**Kick-off: six-axis collaborative robot arm for training benches**

Technical colleges and public training centres want a six-axis collaborative robot arm that students can work beside on small pick-and-place jobs. They buy by tender and repair with their own technicians. Whatever drives, holds and controls a joint must use few different spares, and its electronics and holding device must be reachable with hand tools while the arm stays on its bench. We plan for 4,000 a year.

Targets:
- Payload 5 kg at the tool face, reach 850 mm from the base axis.
- 180°/s at every joint. Base and wrist joints turn ±360°, the elbow at least ±140°.
- Repeatability ±0.05 mm.
- If power fails, the arm holds itself and its load in any pose.
- Contact at the tool is measured in all six directions, up to 50 N and 10 Nm.
- Arm, gripper, teaching unit and stand weigh at most 30 kg, without the leads to the control box.
- IP54, indoors. ISO 10218-1 applies.

It must fit:
- Our control box: 48 V DC, 12 A and 570 W at most, one serial pair. The hand-held teaching unit has a touch screen and a two-channel emergency stop.
- Tools to ISO 9409-1-50-4-M6, with an eight-pin M8 socket giving 24 V at 1.5 A. The gripper takes parts up to 100 mm wide and comes off by hand.
- Customers' own stands: four M8 on a 132 mm circle, two 8 mm dowels.
- The college bench: M8 threads 12 mm deep, four in a 124 mm square under the robot, then five pairs 130 mm apart at 120 mm spacing, the first 138 mm from the robot's centre. The stand gets a strip 260 by 900 mm, and small parts must not roll off its long sides.

We have turning, milling, assembly and a test bay. Our suppliers cover forging, sheet metal, plastics, rubber, composites, castings of every kind, extrusions, electronics, cables, gears and motors.

The designer's answer:

**What the shoulder has to lift**

The shoulder sets the size of everything. I take links of 425 and 392.2 mm, with the last axis 99.7 mm beyond wrist 1. Stretched out, the tool axis is 917 mm from the shoulder, so 850 mm leaves some bend in the elbow. Five kilograms there makes 5 × 9.81 × 0.917 = 45 Nm. I estimate another 61 Nm for the arm's own weight, so about 106 Nm without end, and more when it accelerates. The tool face can lie 141 mm from wrist 1's axis, so that joint sees 5 × 9.81 × 0.141 = 6.9 Nm from the load and about 1.6 Nm from what hangs on it.

One joint size for all six axes would suit the spares best. But a shoulder-sized joint weighs some 2.4 kg more than a wrist needs. Three of them at 817, 817 and 917 mm add 60 Nm, and the shoulder would then need 166 Nm just to stand still. Six tailored sizes would be lightest and worst for spares. I choose two: large for base, shoulder and elbow, small for the wrists.

**A joint that wires can pass through**

A planetary gear with 3 arcminutes of play lets the tool wander 0.8 mm at 917 mm, against a target of 0.05. So the gears are hollow strain wave units, 101:1, with crossed roller bearings that also carry the link. Size 25 bears 108 Nm on average and 157 at peak; size 14 bears 11 and 28. The controller will allow 150 and 28.

The motors are frameless, so gear, motor and wires share one axis. The large one gives 1.6 Nm, which is 1.6 × 101 × 0.75 = 121 Nm at the joint; the small one gives 0.3 Nm, or 23 Nm. At 180°/s they run at 3,030 rpm.

Wires outside the arm would snag, and slip rings wear in six places. Instead a tube, fixed to the output, runs through the rotor shaft. The supply and bus wires lie loose in it and coil beyond its mouth, or at the elbow run on along the forearm, which lets them twist a full turn either way. The tube's bush leaves 13 mm in large joints and 5 mm in small ones. Because the wrists are so narrow, a 5 A fuse at the elbow guards thinner wires from there on.

The tube also brings the output's angle back to the circuit board. In large joints its magnetic ring has 64 pole pairs. With 14 bits read within each, one step is 2π × 917 / 2²⁰ = 0.0055 mm at the tool. The motor's ring faces the other side of the same board, so one board reads both.

**Holding without power**

A spring-applied disc brake would need a ring coil around the 30 mm shaft and would hold without play. I use a solenoid pin that drops between the arms of a thin steel star on the motor shaft. Its solenoid is at most 16 mm across and takes 3 W. The price is play. The large star has three arms, so the joint can turn up to 120/101 = 1.2° before it catches.

The star is clamped between bronze washers by disc springs, so it slips before the gear is overloaded. In the large joint, 2 × 0.12 × 360 N × 17.3 mm = 1.5 Nm at the shaft, or 1.5 × 101 / 0.75 = 202 Nm at the joint. That is above the 150 Nm peak and under the 284 Nm that the gear bears in a rare jolt. The small one slips at about 40 Nm.

**Links that pass each other**

Each housing is a T: the joint on one axis, a port for the next link on the other. The upper arm runs 138 mm beside the base axis and the forearm steps back 131 mm, which leaves 131 − 43 − 37.5 = 50.5 mm between bare tubes when the arm folds. Links in one plane would stop the elbow much earlier.

Large and small housings each come to 12,000 a year, so they are die-cast in A380 and bored from the mouth. The small ones include one with a longer port. The elbow bend narrows over a quarter turn, and no single steel core can be drawn out of such a hollow. At 4,000 a year it is cast in A356 in a gravity die round a sand core.

The straight tubes are 6063, 86 and 75 mm across. The upper one is 2.5 mm thick at its end seats, where 150 Nm gives 11 MPa. Turned 6061 fittings are bonded into them over 28 mm; 150 Nm of twist puts 0.5 MPa on the upper bond, and a dowel sets the angle.

Every seam is a spigot in a socket with a dowel in a notch, so it goes together one way only. Ten M4 screws or eight M3 go in radially. At 150 Nm each M4 in the narrowest of its seams takes 150 / 0.0425 / 10 = 353 N. A stretched rubber band hides and seals them. Caps lie on foam gaskets, and their screws have a rubber ring under the head. The 1 mm running gap at each joint is closed by a PTFE ring on a foam ring.

**Tool end, stand and pendant**

The tool flange is carried by a 7075 sensor: a hub on three spokes, 12 by 4.35 mm, with six strain gauge bridges. The flange lands on the sensor's ring after 0.15 mm, so a hard push or tilt doesn't fall on the spokes alone. Gripper and changer are bought. The gripper opens 110 mm and comes off at a button.

The corners of the bench's 124 mm square lie outside the 149 mm foot, so an adapter plate takes those four screws and offers the 132 mm circle on top. It is sawn from a 6063 extrusion. It stands in a folded 5 mm aluminium channel, 230 by 780 mm, whose sides rise 31 mm above its floor and keep parts in.

The pendant is two PC-ABS shells round a 12.1 inch touch display, with a foam cord in their joint. Its stop button has separate wires for each channel. The control box answers by slowing the arm and cutting the 48 V, which drops all six pins.

**Building and repairing it**

Each joint is built from the mouth first: stator, shaft with its bearings, gear, output flange. From the back follow brake, board and wire plate. Then the links are joined from the foot outward, with the wires threaded at each seam, and bands and caps go on. For repair, three or four cap screws open a joint where it stands. The wire plate, output ring, board and motor ring come off next, and the brake lies beneath them.

**Check against the brief**

Release has to wait for the weighing, the tests and the buyer's answers below, and for what the model still lacks: the elbow's limit of ±145°, the pendant's enabling switch and its feed from the control box, and the props and pressing sleeve for repairs.

- Payload and reach: 917 mm meets the reach, but the payload isn't shown yet. On estimated weights, 106 × 850 / 917 = 98 Nm at 850 mm is only 9% under 108. With the arm straight and the tool face turned outward, 958 mm from the shoulder, the load makes 47 Nm and the sum is about 108, so no margin is left there until the parts are weighed, which has to come before release. The 5 kg holds at the tool face only. In fingertips pointing straight out from wrist 1, I allow 2.5 kg without end: 2.5 × 9.81 × 0.285 = 7 Nm, plus about 3 Nm of own weight, against 11. With wrist 1 tilted, the part can lie √(285² + 136²) = 316 mm away and make 7.8 Nm, which leaves almost nothing, so the 2.5 kg waits for the weighing too. The gripper's 40 N also limits smooth parts: at a friction of 0.3 it holds 2 × 0.3 × 40 = 24 N. A smooth 2.5 kg part would fall, so above 24 / 2 / 9.81 = 1.2 kg, half of what friction holds, the manual asks for fingertips shaped to carry the part.
- Speed: to be tested. At 3,030 rpm the large motor generates 0.13 × 317 = 41 V of the 48. One large joint at rated torque and full speed takes 108 × π / 0.75 = 452 W, so two can't do it together within 570 W; the control must slow them then, and the buyer has still to say whether that will do.
- Turning range: to be tested, above all for the life of the twisting wires. Software allows ±360°, but must stop the elbow at ±145°, where ±140° is asked; the model's elbow doesn't have that limit yet. In the pose drawn, wrist 3 would meet the upper arm at about 150° one way, and wrist 2 the shoulder's housing by 169° the other way. With the wrist turned otherwise they can meet sooner, so the software also keeps wrist and tool off the arm in every pose.
- Repeatability: to be tested.
- Holding: met for strength, since the stars slip at 160 and 32 Nm at the least, against 108 and 11, and the gripper's own gearing keeps its grip, but from rest the tool may sink some 30 mm when shoulder, elbow and wrist 1 all take up their play. A pin that drops at full speed stresses the large star to about 1,200 MPa by my estimate, close to its limit; to be tested. The brief sets no limit on the sinking, so whether 30 mm counts as holding is still to be asked of the buyer; if not, a brake without play is needed. The manual asks for that much free room under the tool, and the squeeze on a hand caught there has to be measured.
- Contact force: to be tested. A 5 kg load alone puts 49 N on the sensor, so with 50 N of contact it must read 99 N. Its amplifiers are set to 150 N, which leaves 51 N for the load's acceleration, and to the 28 Nm of the wrist's peak.
- Mass: met by estimate, about 26.8 kg against 30.
- IP54: to be tested. The foot's cover, the holes for the cap screws and the joint between the pendant's shells are the weak spots, and bare they would let water in. The cover gets a bead of sealant once it is screwed on, round its edge and round the heads of its screws and earth stud, but none beneath it, since the arm is earthed through its contact with the foot. The cap screws have a rubber ring under the head, the pendant's shell screws have washers with a rubber lip, and the shells squeeze their foam cord from 1.5 to 1 mm.
- ISO 10218-1: to be assessed. The 50.5 mm between folded tubes clears a finger but not a hand, so safety there rests on limiting force. The control watches the elbow motor's current, and stops and reverses the joint when something is caught. Whether a hand is then squeezed no harder than ISO/TS 15066 allows has to be measured. The standard also asks for a three-position enabling switch on the pendant, which the model lacks; it must be added.
- Supply: met for the arm at 48 V and 570 W, with the control box as the limit; missed for the pendant. Its display needs 12 V and data, and the box offers neither 12 V nor a second pair. So the display's module has a converter from 48 V, which takes 8 / 0.9 = 9 W at an efficiency of 0.9, and shares the arm's pair; that has to be tested. To keep the screen on, the box must feed the converter from ahead of the emergency stop's cut, through a fuse that guards the pendant's thin wires. Where the box can be tapped, and the size of the fuse, are still to be agreed.
- Tool, foot and bench faces, strip and gripper width: met, with M6 on 50 mm, M8 and dowels on 132 mm, screws 10 and 11 mm deep in threads of 12, 230 by 780 mm on 260 by 900, and 110 mm of opening for 100.
- Tool socket: 24 V at 1.5 A from a board of its own behind the sensor; to be tested.
- Repair: met for board and solenoid, with two sizes of each to stock. The star's circlip bears up to 360 N of spring, so refitting it takes a pressing sleeve with a screw, which has to be added. The arm must be propped while a brake is out, so its box must hold two telescopic props, not in the model yet, for either side to which it could fall, with straps, and blocks for low poses. With the gripper off and the arm stretched out level, it presses on a prop under the elbow with 61 / 0.425 = 144 N. With the upper arm steeper than the forearm it would press harder there, and with the elbow's own brake out the forearm would still fall. In both cases the manual asks for the prop under wrist 1, where the stretched arm presses with 61 / 0.817 = 75 N. The motor's stator is glued in, so it is replaced together with its housing, of which there are three kinds.

design.py (build123d, millimetres) builds the pieces and their assembly, and ends with product, the parts list, where each made piece names the folder of its shop programs. Its other words: bodies: what moves as one, the first standing still; joins: how the copies of a body hold; joints: a tree, each at 0 in the pose drawn; stops: copies that meet at the end of a range; loops: pins that close a linkage; couples: gears, screws, belts and cables; order: each copy with the way it comes from, and how far; show: about six seconds of the product at work; stands: false if it is held, hung or bolted down; mounted: what a wall, door or bench holds; part_of: the larger machine; yearly: how many are made in a year; spec: the ratings, loads, sizes and flows of such a product; drives: what moves each axis; tools: tool points with their payload; harnesses: wires and cables with their ends, holds and runs, cut to length. Part 1 of 4:

FILE: design.py
"""Six-axis collaborative arm, 5 kg at 850 mm, with its gripper, on a mounting channel.

Three large and three small joint modules share one layout. A module's pieces are drawn in its own frame:
z along the joint's axis toward the cap, x out of the side port, the origin where the two axes cross.
"""

from functools import cache
from math import cos, pi, radians, sin, tan
from types import SimpleNamespace as Sizes

from build123d import *


# ---------------------------------------------------------------- links and pose
SHOULDER_HEIGHT = 162.5
UPPER_ARM = 425
FOREARM = 392.2
UPPER_OFFSET = 138
FOREARM_STEP = 131
WRIST_OFFSET = 133.3
WRIST_LENGTH = 99.7
TOOL_LENGTH = 99.6
WRIST_STEP = WRIST_OFFSET - UPPER_OFFSET + FOREARM_STEP
POSE = (-21, 15.5, 102, -75, -79, 20)
RATIO = 101

# ---------------------------------------------------------------- seams: a spigot in a socket, a dowel in a notch, radial screws under a band
SEAM_L = Sizes(r=57.6, seat=56.5, band=58, width=12, spigot=52.5, rim=45.5, screws=10, m=4, length=10, screw_at=6)
SEAM_M = Sizes(r=47.6, seat=46.5, band=48, width=12, spigot=42.5, rim=35.5, screws=10, m=4, length=10, screw_at=6)
SEAM_S = Sizes(r=38, seat=37, band=38.2, width=8, spigot=34, rim=28, screws=8, m=3, length=8, screw_at=4)
SPIGOT_PLAY, PILOT_PLAY = 0.04, 0.02
SOCKET_RELIEF = 0.5
HEAD_SINK = 0.15
KEY_D, KEY_LENGTH, KEY_SINK, NOTCH_WIDTH, NOTCH_PAST = 3, 8, 0.3, 3.06, 1.8
PIN_TIGHT, PIN_FREE = 0.02, 0.02  # a dowel's hole, under and over its size
SLIDE_THICK, BACKING_THICK, BAND_GRIP = 0.5, 0.8, 0.6
CLEARANCE = {3: 3.4, 4: 4.5, 6: 6.6, 8: 9}
PITCH = {2: 0.4, 3: 0.5, 4: 0.7, 5: 0.8, 6: 1, 8: 1.25}
COUNTERSINK, DRILL_POINT = 2.24, 0.3

# ---------------------------------------------------------------- joint modules: radii, and heights along the axis
JST_PINS, XT30_PINS = (1, 2), (2, 1)  # a plug's + and - pins; the XT30's are those that its housing marks
LARGE = Sizes(
    name="Large", seam=SEAM_L, r=58, mouth=-62.5, face=-63.5, rim=36, crown=67, crown_edge=9, pad=(30, 24),
    posts=(45, 135, 225, 315), post_r=49,
    # gear unit, with the pilots and bolt circles of the hat type SHF-25
    gear_size=25, gear_r=55, gear_seat=-26.5, brim=3, brim_bore=40, race=45.5, spline_face=-60, spline_width=10, spline_r=42.5, pitch_r=31.5, pilot=34,
    m=4, gear_screws=12, gear_turn=0, gear_circle=51, gear_screw=30, flange_screws=16, flange_circle=38.5, flange_screw=25, ledge=6, web=6, collar=55, cord=1,
    # motor, shaft and bearings
    amps=11, stator_r=38, stack=(-17, 5), coil=5, slots=18, poles=16, rotor_r=23.5, rotor_seat=16.5, rotor_stop=17.3, shield_r=42.5, shield_hub=23.5, deck=16,
    bore=10, nose=12.5, nose_lead=1, cam_seat=14, journal=15, shoulder=16.5, bearing=(21, 7), seal=(18.5, 4), nose_seal=16,
    # retaining rings (groove's radius, thickness, width) and a circlip's lug; the wave washer's waves and newtons
    clip=(14.3, 1.5, 3.5), lug=5, shaft_ring=(14.6, 1.5, 2.3), bore_ring=(21.6, 1.5, 2.3), preload=(5, 32),
    # cable tube, and the bearing (6703) that steadies it in the shaft's end
    tube_r=9, tube_bore=7, tube_seat=8.25, steady=(8.5, 11.5, 4), tube_metal="aluminium 6063-T6",
    # brake: a star's arm is (root, tip, fillet), a disc spring (outside, bore, thickness, free height)
    brake_angle=90, pin_at=37, pin_d=4, solenoid=(8, 22), star_above=6, star_hub=20, arms=3, arm=(9.5, 2.2, 12), washer_r=19.5, disc=(46.5, 30.5, 0.75, 1.85), disc_newtons=360,
    # encoders, board and wires
    pole_pairs=64, ring_r=27.5, key_angle=144, lead_angle=270, board_r=53.5, plate_r=24, eye_at=49, grip=3.4, supply_pins=XT30_PINS,
    sockets={"J1": (34, 203), "J2": (35, 23), "J3": (36, 160), "J4": (37, -13), "J5": (33.5, 270), "J6": (40, 115), "J7": (36, 180)},
)
SMALL = Sizes(
    name="Small", seam=SEAM_S, r=38.5, mouth=-47.7, face=-48.7, rim=25, crown=57, crown_edge=8, pad=(20, 16),
    posts=(60, 180, 300), post_r=30.5,
    # gear unit, with the pilots and bolt circles of the hat type SHF-14
    gear_size=14, gear_r=35, gear_seat=-22.5, brim=2.5, brim_bore=25.5, race=26.5, spline_face=-46, spline_width=7, spline_r=25, pitch_r=17.8, pilot=19,
    m=3, gear_screws=8, gear_turn=37.5, gear_circle=32, gear_screw=22, flange_screws=8, flange_circle=22, flange_screw=16, ledge=6, web=5, collar=35.5, cord=0.8,
    # motor, shaft and bearings
    amps=3, stator_r=25, stack=(-14, -1), coil=4, slots=12, poles=14, rotor_r=15, rotor_seat=9.75, rotor_stop=10.8, shield_r=28, shield_hub=15.8, deck=7.5,
    bore=5.5, nose=7.5, nose_lead=0.6, cam_seat=8, journal=8.5, shoulder=9.75, bearing=(13, 5), seal=(11.5, 3), nose_seal=10.5,
    # retaining rings and wave washer
    clip=(8.1, 1, 2.3), lug=3.8, shaft_ring=(8.2, 1, 1.75), bore_ring=(13.4, 1, 1.75), preload=(3, 20),
    # cable tube, of steel because its thin end bears a set screw, and its bearing (MR128)
    tube_r=5, tube_bore=3, tube_seat=4.25, steady=(4, 6, 3.5), tube_metal="steel C45",
    # brake
    brake_angle=120, pin_at=22, pin_d=3, solenoid=(6.5, 20), star_above=6.8, star_hub=12.5, arms=4, arm=(7, 2.2, 7), washer_r=12, disc=(27.7, 17.3, 0.45, 1.1), disc_newtons=120,
    # encoders, board and wires
    pole_pairs=32, ring_r=14.5, key_angle=220, lead_angle=248, board_r=34.6, plate_r=14, eye_at=29.7, grip=2.3, supply_pins=JST_PINS,
    sockets={"J1": (25, 200), "J2": (24, -30), "J3": (25, 83), "J4": (24, 30), "J5": (20.5, 248), "J6": (25, 157)},
)
# sockets, by radius and angle: supply (J1) and bus (J3) toward the cable tube, supply (J2) and bus (J4) toward the port, motor (J5), brake (J6),
# and the wrists' fused supply (J7), which the elbow uses in place of J1
RIM_SLOPE = 22
BLEND = 4.4
CAP_DRAFT, CAP_WALL, CAP_DOME, CAP_PROUD, BEAD, BEAD_HEIGHT, PAD_RISE = 2.5, 2.2, 3, 0.8, 1.2, 5, 0.5
RECESS_D, RECESS_WALL, RECESS_FLOOR = 7, 1.6, 2
SEAL_WASHER = (1.6, 3, 1)  # bore, radius and thickness, under the pendant's shell screws
GASKET_GAP, GASKET_THICK, GASKET_WIDTH = 1.3, 2, 3.1
HOUSING_WALL, BARREL_WALL, CORE_DRAFT, STOCK, LUG_WIDTH, LUG_DRAFT, LEAD_WINDOW = 2.2, 3, 1.3, 0.5, 5.8, 1, 9
LONG_POST, SHORT_POST, POST_AF, POST_STUD, POST_DEPTH = 18, 10, 5.5, 6, 7
BOARD_THICK, WIRE_PLATE_THICK, ARM_WIDTH, GROMMET_HOLE, EYE_R, SLOT_PLAY = 1.6, 1, 8, 7, 5.5, 1.6
STAR_THICK, STAR_PAST, WASHER_THICK, WASHER_FLAT, DISC_RISE, GROOVE_PLAY, PIN_STROKE, PIN_CLEAR = 1.2, 1.5, 0.8, 0.7, 0.2, 0.1, 3, 0.9
BRACKET_THICK, BRACKET_HOLE, NOSE_D, NOSE_PITCH = 3, (6, 10.5), 8, 0.75
PILLAR_D, SLEEVE_D, SLEEVE_LENGTH, SLEEVE_SEAT, SLEEVE_SCREW = 8, 5, 5, 3, 12  # the solenoid's plate is dowelled to two cast pillars by a sleeve round each screw
GUARD_GAP, GUARD_WALL, GUARD_ANGLE, GUARD_UNDER = 1.5, 2, 52, 3.5
SEAT_PLAY, SEAT_LEAD, SEAT_WALL, SEAT_LIP = 0.005, 0.8, 2.5, 1.5  # bearing seats are H6; the rear one's lead-in is wider than the motor's air gap
LIP_LEAD_ANGLE = 30  # a cone on the shaft's nose opens the lip of the seal that goes on blind
BUSH_WALL, BUSH_LENGTH, BUSH_COLLAR = 0.5, 5, 2
JOURNAL_OVER, CAM_OVER, CAM_FLAT, GLUE_GAP, TUBE_GAP, TUBE_FLAT, PRELOAD_ROOM = 0.005, 0.015, 0.45, 0.025, 0.015, 0.2, 1.5
SHIELD_RIM, SHIELD_PROUD, SHIELD_OVER, SHIELD_CORD, SQUEEZED = 3.5, 0.03, 0.025, 1, 0.75  # an O-ring keeps three quarters of its cord
# a nonius encoder: poles 1.28 wide on the master track, the second track 3.6 further in, the magnet 0.4 over its reader
POLE_WIDTH, TRACK_STEP, READER_HEIGHT, RING_GAP, RING_DISC, HUB_WIDTH, HUB_WALL = 1.28, 3.6, 0.9, 1.3, 1.5, 4.5, 3

for _j in (LARGE, SMALL):
    _j.ledge_top = _j.gear_seat + _j.ledge
    _j.spline_back = _j.spline_face + _j.spline_width
    _j.gear_front = _j.spline_back + 0.5
    _j.hub_top = _j.spline_face + _j.seal[1]
    _j.cam_back = _j.spline_back + 3
    _j.front_bearing = _j.gear_seat - _j.bearing[1]
    _j.shaft_ring_at = _j.front_bearing - _j.shaft_ring[1]
    _j.rear_wall = _j.deck + 2.5 - _j.bearing[1]
    _j.rear_hub = _j.deck + 3
    _j.rear_floor = _j.rear_hub - SEAT_LIP
    _j.rear_bearing = _j.rear_floor - PRELOAD_ROOM - _j.bearing[1]
    _j.rear_mouth = _j.rear_bearing - SEAT_LEAD
    _j.pilot_top = _j.spline_face + 1.2
    _j.seal_at = _j.shaft_ring_at - 1 - _j.seal[1]
    _j.star = _j.deck + _j.star_above
    _j.star_r = _j.pin_at + STAR_PAST
    _j.springs = _j.star + STAR_THICK + WASHER_THICK + _j.disc[2] + DISC_RISE
    _j.clips = (_j.star - WASHER_THICK - _j.clip[1], _j.springs + _j.disc[2] + DISC_RISE)
    _j.grooves = (_j.clips[0], _j.clips[1] - GROOVE_PLAY)
    _j.bracket = _j.deck + 10
    _j.board = _j.deck + LONG_POST
    _j.plate = _j.board + BOARD_THICK + SHORT_POST
    _j.cap_seat = _j.plate + WIRE_PLATE_THICK + SHORT_POST
    _j.shaft_end = _j.board - RING_GAP
    _j.steady_at = _j.shaft_end - _j.steady[2]
    _j.reader_at = _j.pole_pairs * POLE_WIDTH / pi - TRACK_STEP / 2
    _j.tube = (_j.spline_face - _j.web, _j.board + BOARD_THICK + RING_GAP + HUB_WIDTH)

LARGE_PORT = UPPER_OFFSET + LARGE.face
SMALL_PORT = WRIST_LENGTH + SMALL.face
LONG_PORT = WRIST_STEP + SMALL.face

# ---------------------------------------------------------------- foot, bend and tubes
FOOT_R, FOOT_SKIRT, FOOT_NECK, FOOT_BORE = 74.5, 25, 80, 50.5
FOOT_HEIGHT = SHOULDER_HEIGHT + LARGE.face
FOOT_CIRCLE, FOOT_HOLE, SCALLOP_FLOOR, SCALLOP_R, SCALLOP_OPEN, FOOT_TURN = 66, 8.5, 22, 8, 40, 135
FOOT_BOLTS, FOOT_DOWELS, DOWEL_D, DOWEL_DEPTH, DOWEL_SLOT, DOWEL_LEAD = (45, 135, 225, 315), (90, 270), 8, 9, 9, 0.8
COVER_R, COVER_RECESS, COVER_THICK, COVER_CIRCLE, COVER_SCREWS, EARTH_AT = 60, 4, 1.5, 55.5, (30, 150, 270), (10, -28)
GLAND_D, GLAND_PITCH, GLAND_Z, GLAND_FACE, GLAND_SPOT, CABLE_D = 16, 1.5, 15, 72.5, 24, 8
BEND_RISE, BEND_REACH, BEND_WALL = FOREARM_STEP + LARGE.face, 74, 4
UPPER_TUBE = Sizes(r=43, bore=40, seat=40.5, pin=0)
FORE_TUBE = Sizes(r=37.5, bore=35, seat=35.4, pin=180)
TUBE_LAP, LAP_PIN, LAP_PIN_AT = 28, (4, 8), 22  # a flush dowel, at the angle "pin", clocks each bonded lap
UPPER_FITTING = Sizes(seam=SEAM_L, tube=UPPER_TUBE, land=5, height=18, bore=37.5, pin=0)
ELBOW_FITTING = Sizes(seam=SEAM_M, tube=FORE_TUBE, land=4, height=15, bore=32.5, pin=180)
WRIST_FITTING = Sizes(seam=SEAM_S, tube=FORE_TUBE, land=0, height=3, bore=32.5, pin=0)
UPPER_TUBE.length = UPPER_ARM - 2 * (LARGE_PORT + UPPER_FITTING.height)
FORE_TUBE.length = FOREARM - BEND_REACH - ELBOW_FITTING.height - SMALL_PORT - WRIST_FITTING.height

# ---------------------------------------------------------------- sensing flange: z from its seam toward the tool
TOOL_R, TOOL_FACE, TOOL_END, TOOL_GAP = 37.5, TOOL_LENGTH + SMALL.face, 41.5, 0.4
ISO_SPIGOT, ISO_RISE, ISO_RECESS, ISO_DEPTH, ISO_CIRCLE, ISO_PIN, ISO_THREAD = 31.5, 6.5, 15.75, 6, 25, 6, 9  # ISO 9409-1-50-4-M6
SOCKET_Z, SOCKET_FACE, SOCKET_FLAT, SOCKET_PITCH, SOCKET_ANGLE = 21, 36.5, (11.5, 27), 0.5, 180
SHELF, SHELF_BORE, SHELF_CIRCLE, TOOL_BOARD_R, TOOL_BOARD_CIRCLE = (25.5, 28.5), 17.5, 29.5, 30.5, 21.5
BOSS_D, BOSS_TOP, SHELF_POCKET = 7, SHELF[0] - 1.5, 33.5  # three bosses stand the board off the shelf
SENSOR_HUB_TOP, SENSOR_RING, SENSOR_HUB, SENSOR_BORE, SPOKE, HUB_CIRCLE, GAUGE_ANGLE = 35, 25.5, 14.5, 4, 12, 10, 60
STOP_GAP = 0.15  # under an overload the flange lands on the sensor's ring
SENSOR_TOP = SENSOR_HUB_TOP - STOP_GAP
HUB_PINS, HUB_PILOT = (0, 120, 180), 3.5  # three dowels, unevenly spaced, carry the torque and fit one way only
TOOL_SOCKETS = {"J1": (5, 0), "J2": (5, 180), "J3": (23, -GAUGE_ANGLE), "J4": (15, 180)}  # supply, bus, gauges, tool connector
TOOL_NETS = ("TOOL_A", "TOOL_B", "IN1", "IN0", "+24V", "OUT1", "OUT0", "GND")  # pins 1 to 8 of the M8 connector
TOOL_AMPS = 1.5
CLIP_THICK, CLIP_REACH = 1, 6  # the clamp of the last joint's wires stands on a post
GAUGE_NETS = ("+3V3", *(f"GAUGE{k + 1}_{side}" for k in range(6) for side in "PN"), "GND")
FLANGE_BOSS, ORING_Z, ORING_ROOT, ORING_GROOVE, HUB_THREAD = 33.75, 39.3, 32.75, 2, 6.7

# ---------------------------------------------------------------- changer and gripper
CHANGER_R, CHANGER_HEIGHT, CHANGER_FLOOR, CHANGER_POCKET = 35.5, 18, 5, 31
CHANGER_KEY, CHANGER_KEY_AT, CHANGER_PLUG = 6, (0, 23), 6.5
BUTTON_WIDTH, BUTTON_Z, BUTTON_PROUD = 12, (12.5, 17.5), 5
BUNG_ANGLE, BUNG_SIZE, DOT_ANGLE, LID_ANGLE, LID_SIZE, LID_PROUD, LID_SUNK, LID_SCREWS = 90, (10, 6), 30, 270, (38, 14), 2, 1.5, 12
# the latch: a bar in a T-slot, with two hooks that reach over the edges of the tool side's ledges
LATCH_BAR, LATCH_ENDS, LATCH_RAIL, LATCH_STROKE, LATCH_PLAY = (16, 3), (-29.5, 23), (23, 5), 3.5, 0.05
LEDGES, LEDGE_THICK, HOOK_GRIP, HOOK_BACK, HOOK_RISE, WEDGE = (-15, 17), 5, 3, 6, 6, 5
TILT_AT, TILT, EAR_R, EAR_SPAN, EAR_THICK = 35, 95, 19, 75, 5
SEAM_LINE, COVER_SEAM, HEAD_FROM, HEAD_PROUD = 0.5, 13, 42, 3.5
OUTER_PIVOT, INNER_PIVOT, FINGER_LINK, FINGER_OPEN, FINGER_RANGE = (18.5, 86), (9, 103.5), 55, 5, (-5, 66)
PLUG_AT = (18, 18, 58)

# ---------------------------------------------------------------- stand and straps
CHANNEL_WIDTH, CHANNEL_HEIGHT, CHANNEL_THICK, CHANNEL_BEND, CHANNEL_ENDS, CHANNEL_CORNER = 230, 36, 5, 6.5, (-670, 110), 10
BENCH_TOP = 11  # the screws reach this far into the bench
CHANNEL_SCREWS = [(x, -138 - 120 * k) for k in range(5) for x in (-65, 65)]
CHANNEL_HOLES, CHANNEL_HOLE_D = [(-45, -420), (45, -420)], 25
ADAPTER_SIZE, ADAPTER_HEIGHT, ADAPTER_TOP, ADAPTER_LEG, ADAPTER_SCREW = 184, 45, 14, 11, 62
SPARE_HOLES, SPARE_D = (74, 82), 5
STRAP_WIDTH, STRAP_THICK, LINE_D = 22, 1.5, 4
UPPER_STRAPS, FORE_STRAPS = (120, 313), (117, 314)

# ---------------------------------------------------------------- teach pendant: z from the joint between its shells
PENDANT_SIZE, PENDANT_CORNER, PENDANT_FACE, PENDANT_BACK, PENDANT_AT, PENDANT_TURN = (300, 231), 34, 16, 30, (-283, -90), -58
SCREEN_SIZE, SCREEN_Y, BEZEL, BUTTONS, BUTTON_D = (258, 160), 14, (3, 1.5), [(0, -88), (-45, -88)], 16
PENDANT_WALL, PENDANT_BOSSES, DISPLAY_THICK = 2.8, [(x, y) for x in (-120, 50, 120) for y in (-104, 104)], 9
LEAD_X, LEAD_D, LEAD_MM2, LEAD_HOLE, LEAD_GRIP, CLAMP_BOSS = -20, 7, 0.22, 11, 6.4, (-11, 104)
SEAL_CORD, CORD_DEPTH, CORD_INSET = 1.5, 1, 1.2  # a square foam cord, and the rebate for it inside the front shell's edge

UP = (Align.CENTER, Align.CENTER, Align.MIN)
ALONG_X = Rot(0, 90, 0)
FLIP = Rot(180, 0, 0)


# ================================================================ shared features
def slope(angle):
    return tan(radians(angle))


def polar(r, angle, z=0):
    return (r * cos(radians(angle)), r * sin(radians(angle)), z)


def circle_of(count, r, z=0, start=0):
    return [polar(r, start + 360 * k / count, z) for k in range(count)]


def chamfered(corners):
    """The points of an outline whose corners are (r, z) or (r, z, chamfer)."""
    points = []
    for k, corner in enumerate(corners):
        here = Vector(corner[:2])
        if len(corner) == 2:
            points.append(corner)
            continue
        for other in (corners[k - 1], corners[(k + 1) % len(corners)]):
            spot = here + (Vector(other[:2]) - here).normalized() * corner[2]
            points.append((spot.X, spot.Y))
    return points


def turned(corners):
    """A solid of revolution about z."""
    with BuildPart() as piece:
        with BuildSketch(Plane.XZ):
            Polygon(*chamfered(corners), align=None)
        revolve(axis=Axis.Z)
    return piece.part


def ring(bore, r, height, z=0):
    return turned([(bore, z), (r, z), (r, z + height), (bore, z + height)])


def drilled(d, depth):
    """A blind hole below z = 0, with the drill's point."""
    return turned([(0, 0), (d / 2, 0), (d / 2, -depth), (0, -depth - DRILL_POINT * d)])


def radial(r, angle, z):
    """A place on a round face, its z pointing outward."""
    return Rot(0, 0, angle) * Pos(r, 0, z) * ALONG_X


def seam_screws(s, r):
    """In a seam's frame the socket ends at z = 0 and lies below it."""
    return [radial(r, (k + 0.5) * 360 / s.screws, -s.screw_at) for k in range(s.screws)]


def seam_key(s):
    return radial(s.seat - KEY_SINK - KEY_LENGTH, 0, -s.screw_at)


def cut_socket(s, at):
    """Band seat, bore with its lead-in, key notch and countersunk holes of a seam's socket."""
    deep = s.width + SOCKET_RELIEF
    add(at * ring(s.seat, s.r + 1, s.width + 1, -s.width), mode=Mode.SUBTRACT)
    add(at * turned([(0, -deep), (s.spigot, -deep), (s.spigot, -0.4), (s.spigot + 0.4, 0), (s.r, 0), (s.r, 2), (0, 2)]), mode=Mode.SUBTRACT)
    cut_socket_holes(s, at)


def cut_socket_holes(s, at):
    with Locations(at * Pos(s.spigot + 2, 0, 0)):
        Box(8, NOTCH_WIDTH, 2 * (s.screw_at + NOTCH_PAST), mode=Mode.SUBTRACT)
    with Locations([at * spot for spot in seam_screws(s, s.seat + 0.1)]):
        CounterSinkHole(CLEARANCE[s.m] / 2, COUNTERSINK * s.m / 2 + HEAD_SINK + 0.1, s.seat - s.spigot + 1, 90)


def cut_spigot(s, at):
    """Tapped holes and dowel hole of a seam's spigot."""
    with Locations([at * spot for spot in seam_screws(s, s.spigot)]):
        Hole(s.m / 2, s.spigot - s.rim + 0.5)
    with Locations(at * radial(s.spigot, 0, -s.screw_at)):
        Hole((KEY_D - PIN_TIGHT) / 2, s.spigot - s.rim + 0.5)


# ================================================================ housings
def rim_plane(j, above=0):
    return Plane(Pos(0, 0, j.rim) * Rot(0, -RIM_SLOPE, 0)).offset(above)


def port_frame(port):
    return Pos(port, 0, 0) * ALONG_X


def room_r(j, z):
    """The radius of the cored room under the cap."""
    return j.r - HOUSING_WALL - (j.rim + j.r * slope(RIM_SLOPE) - z) * slope(CORE_DRAFT)


def bracket_frame(j):
    return Rot(0, 0, j.brake_angle) * Pos(j.pin_at, 0, j.bracket)


def bracket_posts(j, z):
    spots = [(bracket_frame(j) * Pos(BRACKET_HOLE[0], side * BRACKET_HOLE[1], 0)).position for side in (-1, 1)]
    return [(p.X, p.Y, z) for p in spots]


def board_posts(j, z):
    return [polar(j.post_r, angle, z) for angle in j.posts]


def gear_holes(j, z):
    return circle_of(j.gear_screws, j.gear_circle, z, j.gear_turn)


def housing_seats(j):
    """The lead-in and floor of each bore, as (r, z), from the mouth inward: running gap, gear, shield, stator, rear bearing."""
    gear, stator = j.mouth + 3, j.gear_seat + SHIELD_RIM
    bores = [(j.collar + 0.7, j.mouth, gear, 0.3), (j.gear_r + 0.01, gear, j.gear_seat, 0.3), (j.shield_r, j.gear_seat, stator, 0.3),
             (j.stator_r + GLUE_GAP, stator, j.stack[1], 0.3), (j.bearing[0] + SEAT_PLAY, j.rear_mouth, j.rear_floor, SEAT_LEAD)]
    return [[(r + lead, start), (r, start + lead), (r, floor)] for r, start, floor, lead in bores]


@cache
def housing_skin(name, port):
    j = LARGE if name == "Large" else SMALL
    with BuildPart() as skin:
        with Locations((0, 0, j.mouth - STOCK)):
            Cylinder(j.r, j.crown - j.mouth + 10, align=UP, rotation=(0, 0, 180))
        with Locations(Plane.YZ):
            Cylinder(j.seam.r, port + STOCK, align=UP, rotation=(0, 0, 90))
        fillet(skin.edges().filter_by(GeomType.BSPLINE), BLEND)
        split(bisect_by=rim_plane(j), keep=Keep.BOTTOM)
    return skin.part


def gear_core(j, past=1):
    """The cored hollow on the gear's side, with stock on its seats. It leaves a collar under the rear wall, so the bearing sits with its whole width."""
    def wall(r, start, top):
        return [(r, start), (r - (top - start) * slope(1), top)]

    _, gear, _, stator, bearing = (seat[-1][0] for seat in housing_seats(j))
    start, ledge, stack, floor = j.mouth - STOCK - past, j.gear_seat - STOCK, j.stack[1] - STOCK, j.rear_floor - STOCK
    return turned([(0, start), *wall(gear - 0.3 + past * slope(1), start, ledge), *wall(stator - 0.3, ledge, stack), *wall(stator - 1.2, stack, j.rear_wall),
                   (bearing + SEAT_WALL + 0.4, j.rear_wall), (bearing + SEAT_WALL, j.rear_mouth),
                   *wall(bearing - STOCK, j.rear_mouth, floor), *wall(bearing - 1.6, floor, j.rear_hub), (0, j.rear_hub)])


def cap_core(j):
    return turned([(0, j.ledge_top), (room_r(j, j.ledge_top), j.ledge_top), (room_r(j, j.crown), j.crown), (0, j.crown)])


def port_core(j, port, past=1):
    """The cored hollow of the side port, which ends on the gear's cup."""
    r, end, cup = j.seam.spigot - 0.3, port + STOCK, j.r - 0.3
    with BuildPart() as core:
        with Locations(Plane.YZ):
            Cone(r - end * slope(CORE_DRAFT), r + past * slope(CORE_DRAFT), end + past, align=UP, rotation=(0, 0, 90))
        add(Rot(0, 0, 180) * turned([(0, j.mouth), (cup, j.mouth), (cup, j.ledge_top - 3), (room_r(j, j.ledge_top), j.ledge_top),
                                     (room_r(j, j.crown), j.crown), (0, j.crown)]), mode=Mode.SUBTRACT)
    return core.part


def motor_barrel(j):
    """The stator's barrel with its rear wall and bearing hub, the ribs that carry the posts, the brake's pillars, and the guard that keeps the port's wires off all that spins."""
    r, hub, height = j.stator_r + BARREL_WALL, j.bearing[0] + BARREL_WALL, j.deck - j.ledge_top
    with BuildPart() as barrel:
        add(turned([(0, j.ledge_top), (r + height * slope(CORE_DRAFT), j.ledge_top), (r, j.deck), (hub + 0.4, j.deck), (hub, j.rear_hub), (0, j.rear_hub)]))
        with BuildSketch(Plane.XY.offset(j.ledge_top)):
            for x, y, _ in board_posts(j, 0) + bracket_posts(j, 0):
                with Locations(Rot(0, 0, Vector(1, 0).get_signed_angle(Vector(x, y), Vector(0, 0, 1))) * Pos((j.stator_r + j.r) / 2, 0)):
                    Rectangle(j.r - j.stator_r - 2, LUG_WIDTH + 2 * height * slope(LUG_DRAFT))
        extrude(amount=height, taper=LUG_DRAFT)
        with BuildSketch(Plane.XY.offset(j.bracket)):
            with Locations(bracket_posts(j, 0)):
                Circle(PILLAR_D / 2)
        extrude(amount=j.ledge_top - j.bracket, taper=-LUG_DRAFT)
        guard = j.board - GUARD_UNDER - j.ledge_top
        with BuildSketch(Plane.XY.offset(j.ledge_top)):
            with BuildLine(mode=Mode.PRIVATE):
                arc = CenterArc((0, 0), j.star_r + GUARD_GAP + GUARD_WALL / 2, -GUARD_ANGLE, 2 * GUARD_ANGLE)
            SlotArc(arc, GUARD_WALL + 2 * guard * slope(LUG_DRAFT))
        extrude(amount=guard, taper=LUG_DRAFT)
        with BuildSketch(Plane.XY.offset(j.stack[1] + 0.5)):
            with Locations(Rot(0, 0, j.lead_angle) * Pos(j.stator_r, 0)):
                RectangleRounded(10, LEAD_WINDOW, 1.5)
        extrude(amount=j.deck - j.stack[1], taper=-3, mode=Mode.SUBTRACT)
    return barrel.part


def housing_casting(j, port):
    with BuildPart() as casting:
        add(housing_skin(j.name, port))
        add(Rot(0, 0, 180) * cap_core(j), mode=Mode.SUBTRACT)
        add(motor_barrel(j))
        add(port_core(j, port), mode=Mode.SUBTRACT)
        add(gear_core(j), mode=Mode.SUBTRACT)
    return casting.part


def housing(j, port):
    *seats, bearing = housing_seats(j)
    with BuildPart() as piece:
        add(housing_casting(j, port))
        add(turned([(0, j.mouth - 1), (j.r + 1, j.mouth - 1), (j.r + 1, j.mouth), *sum(seats, []), (0, j.stack[1])]), mode=Mode.SUBTRACT)
        add(turned([(0, j.rear_mouth), *bearing, (0, j.rear_floor)]), mode=Mode.SUBTRACT)
        cut_socket(j.seam, port_frame(port))
        with Locations(gear_holes(j, j.gear_seat)):
            Cylinder(j.m / 2, j.ledge + 2 * PITCH[j.m], align=UP, mode=Mode.SUBTRACT)
        with Locations(board_posts(j, j.deck)):
            Hole(1.5, POST_DEPTH)
        with Locations(bracket_posts(j, j.bracket)):
            add(drilled(SLEEVE_D - PIN_TIGHT, SLEEVE_SEAT), mode=Mode.SUBTRACT)
            Hole(1.5, SLEEVE_SEAT + POST_DEPTH)
    return piece.part


def make_large_housing():
    return housing(LARGE, LARGE_PORT)


def make_small_housing():
    return housing(SMALL, SMALL_PORT)


def make_long_housing():
    return housing(SMALL, LONG_PORT)


# ================================================================ caps, gaskets, bands
def skirt_foot(j):
    return j.rim - (j.r + 5) * slope(RIM_SLOPE)


def skirt_r(j, z):
    return j.r + CAP_PROUD - (z - skirt_foot(j)) * slope(CAP_DRAFT)


def cap_dome(j, wall=0):
    low, eaves = skirt_foot(j), j.crown - CAP_DOME - wall
    with BuildPart() as dome:
        with BuildSketch(Plane.XZ) as section:
            with BuildLine():
                side = Polyline((0, j.crown - wall), (0, low), (skirt_r(j, low) - wall, low), (skirt_r(j, eaves) - wall, eaves))
                TangentArc(side @ 0, side @ 1, tangent=(1, 0))
            make_face()
            fillet(section.vertices().sort_by(Axis.X)[-2], j.crown_edge - wall)
        revolve(axis=Axis.Z)
    return dome.part


def cap_recesses(j, width, floor):
    """The screws' recesses, open toward the skirt."""
    with BuildPart() as recesses:
        with BuildSketch(Plane.XY.offset(floor)):
            with Locations([Rot(0, 0, angle) * Pos(j.post_r + 8, 0) for angle in j.posts]):
                SlotCenterToCenter(16, width)
        extrude(amount=j.crown - floor, taper=-3)
    return recesses.part


def cap_outside(j):
    low, pad_top = skirt_foot(j), skirt_foot(j) + BEAD_HEIGHT + j.pad[1]
    with BuildPart() as outside:
        add(turned([(0, low), (skirt_r(j, low) + BEAD, low), (skirt_r(j, j.crown) + BEAD + 1, j.crown), (0, j.crown)]))
        split(bisect_by=rim_plane(j, BEAD_HEIGHT), keep=Keep.BOTTOM)
        fillet(outside.edges().filter_by(GeomType.ELLIPSE), 1)
        add(cap_dome(j))
        with BuildPart():
            add(turned([(0, low), (skirt_r(j, low) + PAD_RISE, low), (skirt_r(j, pad_top) + PAD_RISE, pad_top), (0, pad_top)]))
            with Locations((-j.r, 0, low)):
                Box(20, j.pad[0], j.crown, align=UP, mode=Mode.INTERSECT)
        split(bisect_by=rim_plane(j, GASKET_GAP), keep=Keep.TOP)
        add(cap_recesses(j, RECESS_D, j.cap_seat + RECESS_FLOOR), mode=Mode.SUBTRACT)
    return outside.part


def cap_inside(j):
    with BuildPart() as inside:
        add(cap_dome(j, CAP_WALL))
        add(cap_recesses(j, RECESS_D + 2 * RECESS_WALL, j.cap_seat), mode=Mode.SUBTRACT)
        with Locations(board_posts(j, j.cap_seat)):
            Cylinder(CLEARANCE[3] / 2, RECESS_FLOOR, align=UP)
    return inside.part


def cap(j):
    with BuildPart() as piece:
        add(cap_outside(j))
        add(cap_inside(j), mode=Mode.SUBTRACT)
    return piece.part


def gasket_outline(j, inset):
    r = j.r - 0.1 - inset
    return r / cos(radians(RIM_SLOPE)), r


def gasket(j):
    """Self-adhesive closed-cell foam, drawn free: the cap squeezes it by a third."""
    with BuildPart() as piece:
        with BuildSketch():
            Ellipse(*gasket_outline(j, 0))
            Ellipse(*gasket_outline(j, GASKET_WIDTH), mode=Mode.SUBTRACT)
        extrude(amount=GASKET_THICK)
    return piece.part


def band_profile(s):
    """Its bore is drawn free: it is stretched onto its seat."""
    return [(s.seat - BAND_GRIP, -s.width), (s.band, -s.width, 0.3), (s.band, 0, 0.3), (s.seat - BAND_GRIP, 0)]


def slide_ring(j):
    return ring(j.collar + 0.1, j.r - 0.1, SLIDE_THICK)


def backing_ring(j):
    """Closed-cell foam, drawn free: it keeps the slide ring pressed on the housing's mouth, which seals the turning seam"""
    return ring(j.collar, j.r - 0.3, BACKING_THICK)


def make_large_cap():
    return cap(LARGE)


def make_small_cap():
    return cap(SMALL)


def make_large_gasket():
    return gasket(LARGE)


def make_small_gasket():
    return gasket(SMALL)


def make_large_band():
    return turned(band_profile(SEAM_L))


def make_middle_band():
    return turned(band_profile(SEAM_M))


def make_small_band():
    return turned(band_profile(SEAM_S))


def make_large_slide_ring():
    return slide_ring(LARGE)


def make_small_slide_ring():
    return slide_ring(SMALL)


def make_large_backing_ring():
    return backing_ring(LARGE)


def make_small_backing_ring():
    return backing_ring(SMALL)


# ================================================================ made pieces inside a joint
def flange_profile(j):
    s, floor, spigot = j.seam, j.spline_face - j.web, j.seam.spigot - SPIGOT_PLAY
    end, pilot, hub, seat = j.face - s.width, j.pilot - PILOT_PLAY, j.nose_seal + 2.3, j.tube_seat + TUBE_GAP
    return [(seat, floor, 0.3), (s.rim, floor), (s.rim, end, 0.3), (spigot, end, 0.5), (spigot, j.face), (j.collar, j.face), (j.collar, j.spline_face, 0.3),
            (pilot, j.spline_face), (pilot, j.pilot_top, 0.2), (hub, j.pilot_top), (hub, j.hub_top, 0.3), (j.nose_seal, j.hub_top, 0.4),
            (j.nose_seal, j.spline_face - 0.5), (seat, j.spline_face - 0.5, 0.3)]


def flange_holes(j, z):
    return circle_of(j.flange_screws, j.flange_circle, z)


def output_flange(j):
    with BuildPart() as piece:
        add(turned(flange_profile(j)))
        with Locations(flange_holes(j, j.spline_face)):
            Hole(CLEARANCE[j.m] / 2)
        cut_spigot(j.seam, Pos(0, 0, j.face))
    return piece.part


def shield_profile(j):
    """The rim is pressed into the housing and stands proud of it, so that the gear's brim clamps it; its rebate takes an O-ring."""
    top, face, low, r = j.gear_seat + SHIELD_RIM, j.gear_seat - SHIELD_PROUD, j.seal_at - 1.2, j.shield_r + SHIELD_OVER
    land, rebate, seat = j.shield_r - 1.4 * SHIELD_CORD, j.gear_seat + SQUEEZED * SHIELD_CORD, j.bearing[0] + SEAT_PLAY
    return [(j.journal + 1, low), (j.shield_hub, low, 0.5), (j.shield_hub, face), (land, face), (land, rebate), (r, rebate), (r, top, 0.4), (seat, top, 0.5),
            (seat, j.front_bearing), (j.seal[0], j.front_bearing, 0.3), (j.seal[0], j.seal_at), (j.journal + 1, j.seal_at)]


def bore_groove(j):
    """(radius, low, high) of the shield's groove. Its far wall, like that of the shaft's, is cut to within 0.05 of bearing and ring together."""
    return j.bore_ring[0], j.gear_seat - GROOVE_PLAY, j.gear_seat + j.bore_ring[1]


def shaft_groove(j):
    return j.shaft_ring[0], j.shaft_ring_at, j.front_bearing + GROOVE_PLAY


def shield(j):
    """It holds the locating bearing: each ring lies between a shoulder and a snap ring, so the gear's thrust (120 N at 150 Nm) goes into the housing either way.
    With the bearing's own play the shaft floats 0.2 at most, half of the motor encoder's gap."""
    root, low, high = bore_groove(j)
    with BuildPart() as piece:
        add(turned(shield_profile(j)))
        add(ring(j.journal, root, high - low, low), mode=Mode.SUBTRACT)
    return piece.part


def shaft_profile(j, stock=0):
    """stock: left for grinding on the journals (k5), the cam's seat and the nose."""
    start, end, front, journal, cam = j.spline_face - 0.1, j.shaft_end, j.front_bearing + j.bearing[1], j.journal + JOURNAL_OVER + stock, j.cam_seat + CAM_OVER + stock
    lead_in = [(j.nose - j.nose_lead, start), (j.nose + stock, start + (j.nose_lead + stock) / slope(LIP_LEAD_ANGLE))]
    return [(j.bore, start), *lead_in, (j.nose + stock, j.hub_top + 0.5), (cam, j.hub_top + 0.5, 0.3), (cam, j.cam_back), (journal, j.cam_back, 0.2), (journal, front),
            (j.shoulder, front), (j.shoulder, front + 1.5), (j.rotor_stop, front + 1.5), (j.rotor_stop, j.stack[0]), (j.rotor_seat, j.stack[0]),
            (j.rotor_seat, j.rear_bearing, 0.3), (journal, j.rear_bearing), (journal, end, 0.3),
            (j.steady[1] - JOURNAL_OVER, end, 0.3), (j.steady[1] - JOURNAL_OVER, j.steady_at), (j.bore, j.steady_at)]


def rotor_shaft(j):
    root, low, high = shaft_groove(j)
    with BuildPart() as piece:
        add(turned(shaft_profile(j)))
        add(ring(root, j.journal + 1, high - low, low), mode=Mode.SUBTRACT)
        for z in j.grooves:
            add(ring(j.clip[0], j.journal + 1, j.clip[1] + GROOVE_PLAY, z), mode=Mode.SUBTRACT)  # DIN 471 groove
        with Locations((0, 0, j.grooves[0])), PolarLocations(j.journal - WASHER_FLAT, 2):
            Box(3, 2 * j.journal, j.board - j.grooves[0], align=(Align.MIN, Align.CENTER, Align.MIN), mode=Mode.SUBTRACT)
        with Locations((j.cam_seat - CAM_FLAT, 0, j.spline_face - 1)):
            Box(3, 2 * j.cam_seat, j.spline_back - j.spline_face + 1, align=(Align.MIN, Align.CENTER, Align.MIN), mode=Mode.SUBTRACT)
    return piece.part


def cable_tube_profile(j):
    """One end sits against a shoulder in the output flange; the other runs in the bearing in the shaft, just under the encoder ring that it carries."""
    (low, top), shoulder, neck = j.tube, j.spline_face - 0.5, j.steady_at - 1
    return [(j.tube_bore, low, 0.5), (j.tube_seat, low, 0.3), (j.tube_seat, shoulder), (j.tube_r, shoulder), (j.tube_r, neck), (j.steady[0], neck),
            (j.steady[0], top, 0.3), (j.tube_bore, top, 0.4)]


def cable_tube(j):
    with BuildPart() as piece:
        add(turned(cable_tube_profile(j)))
        with Locations((j.steady[0] - TUBE_FLAT, 0, j.tube[1] - HUB_WIDTH + RING_DISC)):
            Box(1, j.tube_r, HUB_WIDTH, align=(Align.MIN, Align.CENTER, Align.MIN), mode=Mode.SUBTRACT)
    return piece.part


def brake_star(j):
    """Hardened spring strip. The star must take up its own momentum, so it is light, and its tapered arms and slender ring spring as one.
    Stopped by a rigid pin at 3030 rpm the large star sees 1.0 kN and 1200 MPa, the small 0.7 kN and 810 MPa: strains of 0.57 and 0.39%, of the 0.7% that the strip springs back from."""
    root, tip, blend = j.arm
    side = [(j.star_hub - 2, root / 2 + (root - tip) / (j.star_r - j.star_hub)), (j.star_r, tip / 2)]
    with BuildPart() as piece:
        with BuildSketch() as plan:
            Circle(j.star_hub)
            with PolarLocations(0, j.arms, 180 / j.arms):
                Polygon(*[(x, -y) for x, y in side], *reversed(side), align=None)
            fillet(plan.vertices().filter_by(lambda v: Vector(v).length > j.pin_at), 0.8)
            fillet(plan.vertices().filter_by(lambda v: Vector(v).length < j.star_hub + 0.1 and abs(v.Y) > 0.1), blend)
            Circle(j.journal + 0.1, mode=Mode.SUBTRACT)
        extrude(amount=STAR_THICK)
    return piece.part


def friction_washer(j):
    """One lies on each side of the star. Two flats key it to the shaft, so the brake slips on these bronze faces only, in a film of MoS2 paste."""
    with BuildPart() as piece:
        with BuildSketch():
            Circle(j.washer_r)
            with BuildSketch(mode=Mode.SUBTRACT):
                Circle(j.journal + 0.1)
                Rectangle(2 * (j.journal - WASHER_FLAT + 0.05), 2 * j.washer_r, mode=Mode.INTERSECT)
        extrude(amount=WASHER_THICK)
    return piece.part


def wire_plate(j):
    """Carries a grommet over the cable tube, and one for the port's wires in the eye of its finger. The wires slip in sideways through the slots."""
    with BuildPart() as piece:
        with BuildSketch() as plan:
            Circle(j.plate_r)
            with Locations([Rot(0, 0, angle) * Pos(j.post_r / 2, 0) for angle in j.posts]):
                SlotCenterToCenter(j.post_r, ARM_WIDTH)
            Rectangle(j.eye_at, ARM_WIDTH, align=(Align.MIN, Align.CENTER))
            fillet(plan.vertices().filter_by(lambda v: abs(Vector(v).length - j.plate_r) < 0.01), 2)
            with Locations((j.eye_at, 0)):
                Circle(EYE_R)
            for x, angle, length in ((0, j.brake_angle, j.plate_r), (j.eye_at, 90, EYE_R)):
                with Locations(Pos(x, 0) * Rot(0, 0, angle)):
                    Circle(GROMMET_HOLE / 2, mode=Mode.SUBTRACT)
                    Rectangle(length + 1, j.grip + SLOT_PLAY, align=(Align.MIN, Align.CENTER), mode=Mode.SUBTRACT)
            with Locations(board_posts(j, 0)):
                Circle(CLEARANCE[3] / 2, mode=Mode.SUBTRACT)
        extrude(amount=WIRE_PLATE_THICK)
    return piece.part


def make_solenoid_plate():
    x, y = BRACKET_HOLE
    with BuildPart() as piece:
        with BuildSketch() as plan:
            Polygon((-7, -9), (x - 4, -y - 5), (x + 5, -y - 5), (x + 5, y + 5), (x - 4, y + 5), (-7, 9), align=None)
            fillet(plan.vertices(), 5)
            Circle(NOSE_D / 2, mode=Mode.SUBTRACT)
        extrude(amount=BRACKET_THICK)
        with Locations([Pos(x, side * y) * FLIP for side in (-1, 1)]):
            CounterSinkHole((SLEEVE_D + PIN_FREE) / 2, SLEEVE_D / 2 + 0.3, counter_sink_angle=90)
    return piece.part


def drive_board(j):
    with BuildPart() as piece:
        with BuildSketch():
            Circle(j.board_r)
            Circle(j.steady[0] + 1, mode=Mode.SUBTRACT)
            with Locations([Rot(0, 0, angle) * Pos(j.board_r, 0) for angle in (0, j.lead_angle)]):
                RectangleRounded(16, 10, 3, mode=Mode.SUBTRACT)
            with Locations(polar(j.pin_at, j.brake_angle)):
                Circle(j.solenoid[0] + 1, mode=Mode.SUBTRACT)
            with Locations(board_posts(j, 0)):
                Circle(1.6, mode=Mode.SUBTRACT)
        extrude(amount=BOARD_THICK)
    return piece.part


def make_large_output_flange():
    return output_flange(LARGE)


def make_small_output_flange():
    return output_flange(SMALL)


def make_large_shield():
    return shield(LARGE)


def make_small_shield():
    return shield(SMALL)


def make_large_shaft():
    return rotor_shaft(LARGE)


def make_small_shaft():
    return rotor_shaft(SMALL)


def make_large_cable_tube():
    return cable_tube(LARGE)


def make_small_cable_tube():
    return cable_tube(SMALL)


def make_large_brake_star():
    return brake_star(LARGE)


def make_small_brake_star():
    return brake_star(SMALL)


def make_large_friction_washer():
    return friction_washer(LARGE)


def make_small_friction_washer():
    return friction_washer(SMALL)


def make_large_wire_plate():
    return wire_plate(LARGE)


def make_small_wire_plate():
    return wire_plate(SMALL)


def make_large_board():
    return drive_board(LARGE)


def make_small_board():
    return drive_board(SMALL)


# ================================================================ foot, bend and tubes
def foot_profile():
    return [(FOOT_BORE, COVER_RECESS), (COVER_R, COVER_RECESS), (COVER_R, 0, 0.3), (FOOT_R, 0, 0.5), (FOOT_R, FOOT_SKIRT, 4), (SEAM_L.r, FOOT_NECK, 3),
            (SEAM_L.r, FOOT_HEIGHT), (FOOT_BORE, FOOT_HEIGHT)]


def dowel_slot(angle, wider=0):
    with BuildSketch() as slot:
        with Locations(polar(FOOT_CIRCLE, angle)):
            SlotOverall(DOWEL_SLOT + 2 * wider, DOWEL_D + 0.06 + 2 * wider, rotation=angle)
    return slot.sketch


def make_foot():
    apex = FOOT_CIRCLE - SCALLOP_R / sin(radians(SCALLOP_OPEN))
    with BuildPart() as piece:
        add(turned(foot_profile()))
        with BuildSketch(mode=Mode.PRIVATE) as scallop:
            Polygon((apex, 0), (apex + 30, -30 * slope(SCALLOP_OPEN)), (apex + 30, 30 * slope(SCALLOP_OPEN)), align=None)
            fillet(scallop.vertices().sort_by(Axis.X)[0], SCALLOP_R)
        for angle in FOOT_BOLTS:
            extrude(Pos(0, 0, SCALLOP_FLOOR) * Rot(0, 0, angle) * scallop.sketch, FOOT_HEIGHT, mode=Mode.SUBTRACT)
        with Locations([polar(FOOT_CIRCLE, angle) for angle in FOOT_BOLTS]):  # four M8 on a 132 circle
            Hole(FOOT_HOLE / 2, SCALLOP_FLOOR + 1)
        with Locations(Pos(*polar(FOOT_CIRCLE, FOOT_DOWELS[0])) * FLIP):
            add(drilled(DOWEL_D + 0.03, DOWEL_DEPTH), mode=Mode.SUBTRACT)
            CounterSinkHole(DOWEL_D / 2, DOWEL_D / 2 + DOWEL_LEAD, DOWEL_DEPTH, 90)
        extrude(dowel_slot(FOOT_DOWELS[1]), DOWEL_DEPTH, mode=Mode.SUBTRACT)
        extrude(dowel_slot(FOOT_DOWELS[1], DOWEL_LEAD), 2 * DOWEL_LEAD, taper=45, mode=Mode.SUBTRACT)
        with Locations([polar(COVER_CIRCLE, angle, COVER_RECESS) for angle in COVER_SCREWS]):
            Hole(1.5, POST_DEPTH)
        with Locations(radial(GLAND_FACE, 0, GLAND_Z)):
            Hole(GLAND_D / 2, 10)
            Hole((GLAND_D - GLAND_PITCH) / 2, GLAND_FACE - FOOT_BORE + 2)
            Cylinder(GLAND_SPOT / 2, 5, align=UP, mode=Mode.SUBTRACT)
        cut_socket(SEAM_L, Pos(0, 0, FOOT_HEIGHT))
    return piece.part


def make_foot_cover():
    with BuildPart() as piece:
        with BuildSketch():
            Circle(COVER_R - 0.5)
            with Locations([polar(COVER_CIRCLE, angle) for angle in COVER_SCREWS]):
                Circle(CLEARANCE[3] / 2, mode=Mode.SUBTRACT)
            with Locations(EARTH_AT):
                Circle(CLEARANCE[4] / 2, mode=Mode.SUBTRACT)
        extrude(amount=COVER_THICK)
    return piece.part

def bend_body(hollow=False, past=0):
    """The bend's outside, or the room in it; past: how far it runs on beyond each seam."""
    rise, reach, steps = BEND_RISE - SEAM_L.width, BEND_REACH - SEAM_M.width, 6
    end_wall = SEAM_L.r - SEAM_L.spigot + 1
    with BuildPart() as body:
        for k in range(steps + 1):
            a, f = radians(90 * k / steps), k / steps
            throat = Vector(reach - (reach - SEAM_L.r) * cos(a), 0, rise - (rise - SEAM_M.r) * sin(a))
            back = Vector(reach - (reach + SEAM_L.r) * cos(a), 0, rise - (rise + SEAM_M.r) * sin(a))
            across = (throat - back).normalized()
            wall = BEND_WALL + (end_wall - BEND_WALL) * (2 * f - 1) ** 2
            with BuildSketch(Plane((throat + back) / 2, x_dir=across, z_dir=(across.Z, 0, -across.X))):
                Circle((throat - back).length / 2 - wall * hollow)
        loft()
        with Locations((0, 0, rise)):
            Cylinder(SEAM_L.r - end_wall * hollow, SEAM_L.width + past, align=UP)
        with Locations(Plane((reach, 0, 0), x_dir=(0, 0, 1), z_dir=(1, 0, 0))):
            Cylinder(SEAM_M.r - end_wall * hollow, SEAM_M.width + past, align=UP)
    return body.part


def make_elbow_bend():
    with BuildPart() as piece:
        add(bend_body())
        add(bend_body(True, 1), mode=Mode.SUBTRACT)
        cut_socket(SEAM_L, Pos(0, 0, BEND_RISE))
        cut_socket(SEAM_M, port_frame(BEND_REACH))
    return piece.part


def fitting_profile(f):
    s, lap, top = f.seam, f.tube.seat - 0.05, f.height + TUBE_LAP
    flare = [(s.r, 0, 0.3), (s.r, f.land, 1)] if f.land else [(f.tube.r, 0)]
    return [(s.rim, -s.width, 0.3), (s.spigot - SPIGOT_PLAY, -s.width, 0.5), (s.spigot - SPIGOT_PLAY, 0), *flare, (f.tube.r, f.height), (lap, f.height),
            (lap, top, 0.8), (f.bore, top, 0.5), (f.bore, f.land + abs(s.rim - f.bore)), (s.rim, f.land)]


def lap_hole(f):
    return radial(f.tube.seat, f.pin, f.height + LAP_PIN_AT)


def fitting(f):
    with BuildPart() as piece:
        add(turned(fitting_profile(f)))
        cut_spigot(f.seam, Pos())
        with Locations(lap_hole(f)):
            Hole((LAP_PIN[0] - PIN_TIGHT) / 2, LAP_PIN[1])
    return piece.part


def tube_profile(t):
    lap = TUBE_LAP + 1
    return [(t.seat, 0, 0.3), (t.r, 0), (t.r, t.length), (t.seat, t.length, 0.3), (t.seat, t.length - lap), (t.bore, t.length - lap), (t.bore, lap), (t.seat, lap)]


def tube_holes(t):
    return [radial(t.r, t.pin, z) for z in (LAP_PIN_AT, t.length - LAP_PIN_AT)]


def link_tube(t):
    with BuildPart() as piece:
        add(turned(tube_profile(t)))
        with Locations(tube_holes(t)):
            Hole((LAP_PIN[0] + PIN_FREE) / 2, LAP_PIN[1])
    return piece.part


def make_upper_fitting():
    return fitting(UPPER_FITTING)


def make_elbow_fitting():
    return fitting(ELBOW_FITTING)


def make_wrist_fitting():
    return fitting(WRIST_FITTING)


def make_upper_tube():
    return link_tube(UPPER_TUBE)


def make_forearm_tube():
    return link_tube(FORE_TUBE)


# ================================================================ sensing flange
def tool_housing_profile():
    s = SEAM_S
    return [(s.spigot, 0, 0.4), (s.seat, 0), (s.seat, s.width), (TOOL_R, s.width), (TOOL_R, TOOL_END, 0.2), (s.spigot, TOOL_END, 0.6), (s.spigot, SHELF[1]),
            (SHELF_BORE, SHELF[1]), (SHELF_BORE, BOSS_TOP), (s.spigot, BOSS_TOP)]


def sensor_screws(z):
    return circle_of(6, SHELF_CIRCLE, z, 30)


def hub_screws(z):
    return circle_of(6, HUB_CIRCLE, z, 30)


def hub_pins(z):
    return [polar(HUB_CIRCLE, angle, z) for angle in HUB_PINS]


def tool_board_screws(z):
    return circle_of(3, TOOL_BOARD_CIRCLE, z)


def make_tool_housing():
    with BuildPart() as piece:
        add(turned(tool_housing_profile()))
        with BuildSketch(Plane.XY.offset(BOSS_TOP)):
            Circle(SHELF_POCKET)
            with Locations(tool_board_screws(0)):
                Circle(BOSS_D / 2, mode=Mode.SUBTRACT)
        extrude(amount=SHELF[0] - BOSS_TOP, mode=Mode.SUBTRACT)
        cut_socket_holes(SEAM_S, FLIP)
        with Locations(sensor_screws(SHELF[0])):
            Hole(CLEARANCE[3] / 2, 4)
        with Locations((SHELF_CIRCLE, 0, SHELF[0])):
            Hole((KEY_D + PIN_FREE) / 2, 4)
        with Locations(tool_board_screws(SHELF[0])):
            Hole(1.5, 4)
        with Locations(radial(SOCKET_FACE, SOCKET_ANGLE, SOCKET_Z)):
            Hole(4, 4)
        with Locations(radial(SOCKET_FACE, SOCKET_ANGLE, sum(SOCKET_FLAT) / 2)):
            Box(SOCKET_FLAT[1] - SOCKET_FLAT[0], TOOL_R, 2, align=UP, mode=Mode.SUBTRACT)
    return piece.part


def sensor_profile():
    r, land = SEAM_S.spigot - SPIGOT_PLAY, SENSOR_HUB - 0.5
    return [(SENSOR_BORE, SHELF[1] + 2), (SENSOR_RING - 1, SHELF[1] + 2), (SENSOR_RING + 1, SHELF[1]), (r, SHELF[1], 0.5), (r, SENSOR_TOP, 0.3), (land, SENSOR_TOP),
            (land, SENSOR_HUB_TOP), (SENSOR_BORE, SENSOR_HUB_TOP, 0.5)]


def sensor_windows():
    with BuildSketch() as windows:
        Circle(SENSOR_RING)
        Circle(SENSOR_HUB, mode=Mode.SUBTRACT)
        with PolarLocations(SENSOR_RING, 3):
            Rectangle(2 * SENSOR_RING, SPOKE, mode=Mode.SUBTRACT)
        fillet(windows.vertices(), 3.5)
    return windows.sketch


def make_force_sensor():
    """A hub on three spokes that carry the strain gauges. A tilt of 28 Nm gives 175 MPa, and 1400 microstrain at most under a gauge.
    The flange lands on the ring at 43 Nm, and the spokes would yield at 80"""
    with BuildPart() as piece:
        add(turned(sensor_profile()))
        extrude(sensor_windows(), TOOL_FACE, mode=Mode.SUBTRACT)
        with Locations(sensor_screws(SHELF[1])):
            Hole(1.5)
        with Locations(hub_screws(SHELF[1])):
            Hole(CLEARANCE[4] / 2)
        with Locations(hub_pins(SHELF[1])):
            Hole((KEY_D + PIN_FREE) / 2)
        with Locations((SHELF_CIRCLE, 0, SHELF[1])):
            Hole((KEY_D - PIN_TIGHT) / 2)
    return piece.part


def tool_flange_profile():
    collar, rise, back, pilot = TOOL_END + TOOL_GAP, TOOL_FACE - ISO_RISE, SENSOR_HUB_TOP, SENSOR_BORE - PILOT_PLAY
    return [(0, back - HUB_PILOT), (pilot, back - HUB_PILOT, 0.4), (pilot, back), (FLANGE_BOSS, back, 0.4), (FLANGE_BOSS, collar),
            (TOOL_R, collar, 0.2), (TOOL_R, rise, 1.5), (ISO_SPIGOT, rise), (ISO_SPIGOT, TOOL_FACE, 0.5), (ISO_RECESS, TOOL_FACE, 0.5),
            (ISO_RECESS, TOOL_FACE - ISO_DEPTH), (0, TOOL_FACE - ISO_DEPTH)]


def make_tool_flange():
    with BuildPart() as piece:
        add(turned(tool_flange_profile()))
        add(ring(ORING_ROOT, TOOL_R, ORING_GROOVE, ORING_Z - ORING_GROOVE / 2), mode=Mode.SUBTRACT)
        with Locations(circle_of(4, ISO_CIRCLE, TOOL_FACE, 45)):
            Hole(3, ISO_THREAD)
        with Locations((ISO_CIRCLE, 0, TOOL_FACE)):
            add(drilled(ISO_PIN, ISO_DEPTH), mode=Mode.SUBTRACT)
        with Locations(hub_screws(SENSOR_HUB_TOP)):
            Hole(2, HUB_THREAD)
        with Locations([Pos(*p) * FLIP for p in hub_pins(SENSOR_HUB_TOP)]):
            add(drilled(KEY_D - PIN_TIGHT, KEY_LENGTH / 2 + 1), mode=Mode.SUBTRACT)
    return piece.part


def make_tool_board():
    with BuildPart() as piece:
        with BuildSketch():
            Circle(TOOL_BOARD_R)
            with Locations(sensor_screws(0)):
                Circle(3.4, mode=Mode.SUBTRACT)
            with Locations(tool_board_screws(0)):
                Circle(1.6, mode=Mode.SUBTRACT)
            with Locations(polar(SENSOR_HUB + 0.5, -GAUGE_ANGLE)):
                Circle(3, mode=Mode.SUBTRACT)
            with Locations(polar(TOOL_BOARD_R, SOCKET_ANGLE)):
                Rectangle(3, TOOL_BOARD_R, mode=Mode.SUBTRACT)
        extrude(amount=BOARD_THICK)
    return piece.part


# ================================================================ stand
def adapter_screws(z):
    return [(x * ADAPTER_SCREW, y * ADAPTER_SCREW, z) for x in (-1, 1) for y in (-1, 1)]


def spare_holes(z):
    return [(x * at, y * at, z) for at in SPARE_HOLES for x in (-1, 1) for y in (-1, 1)]
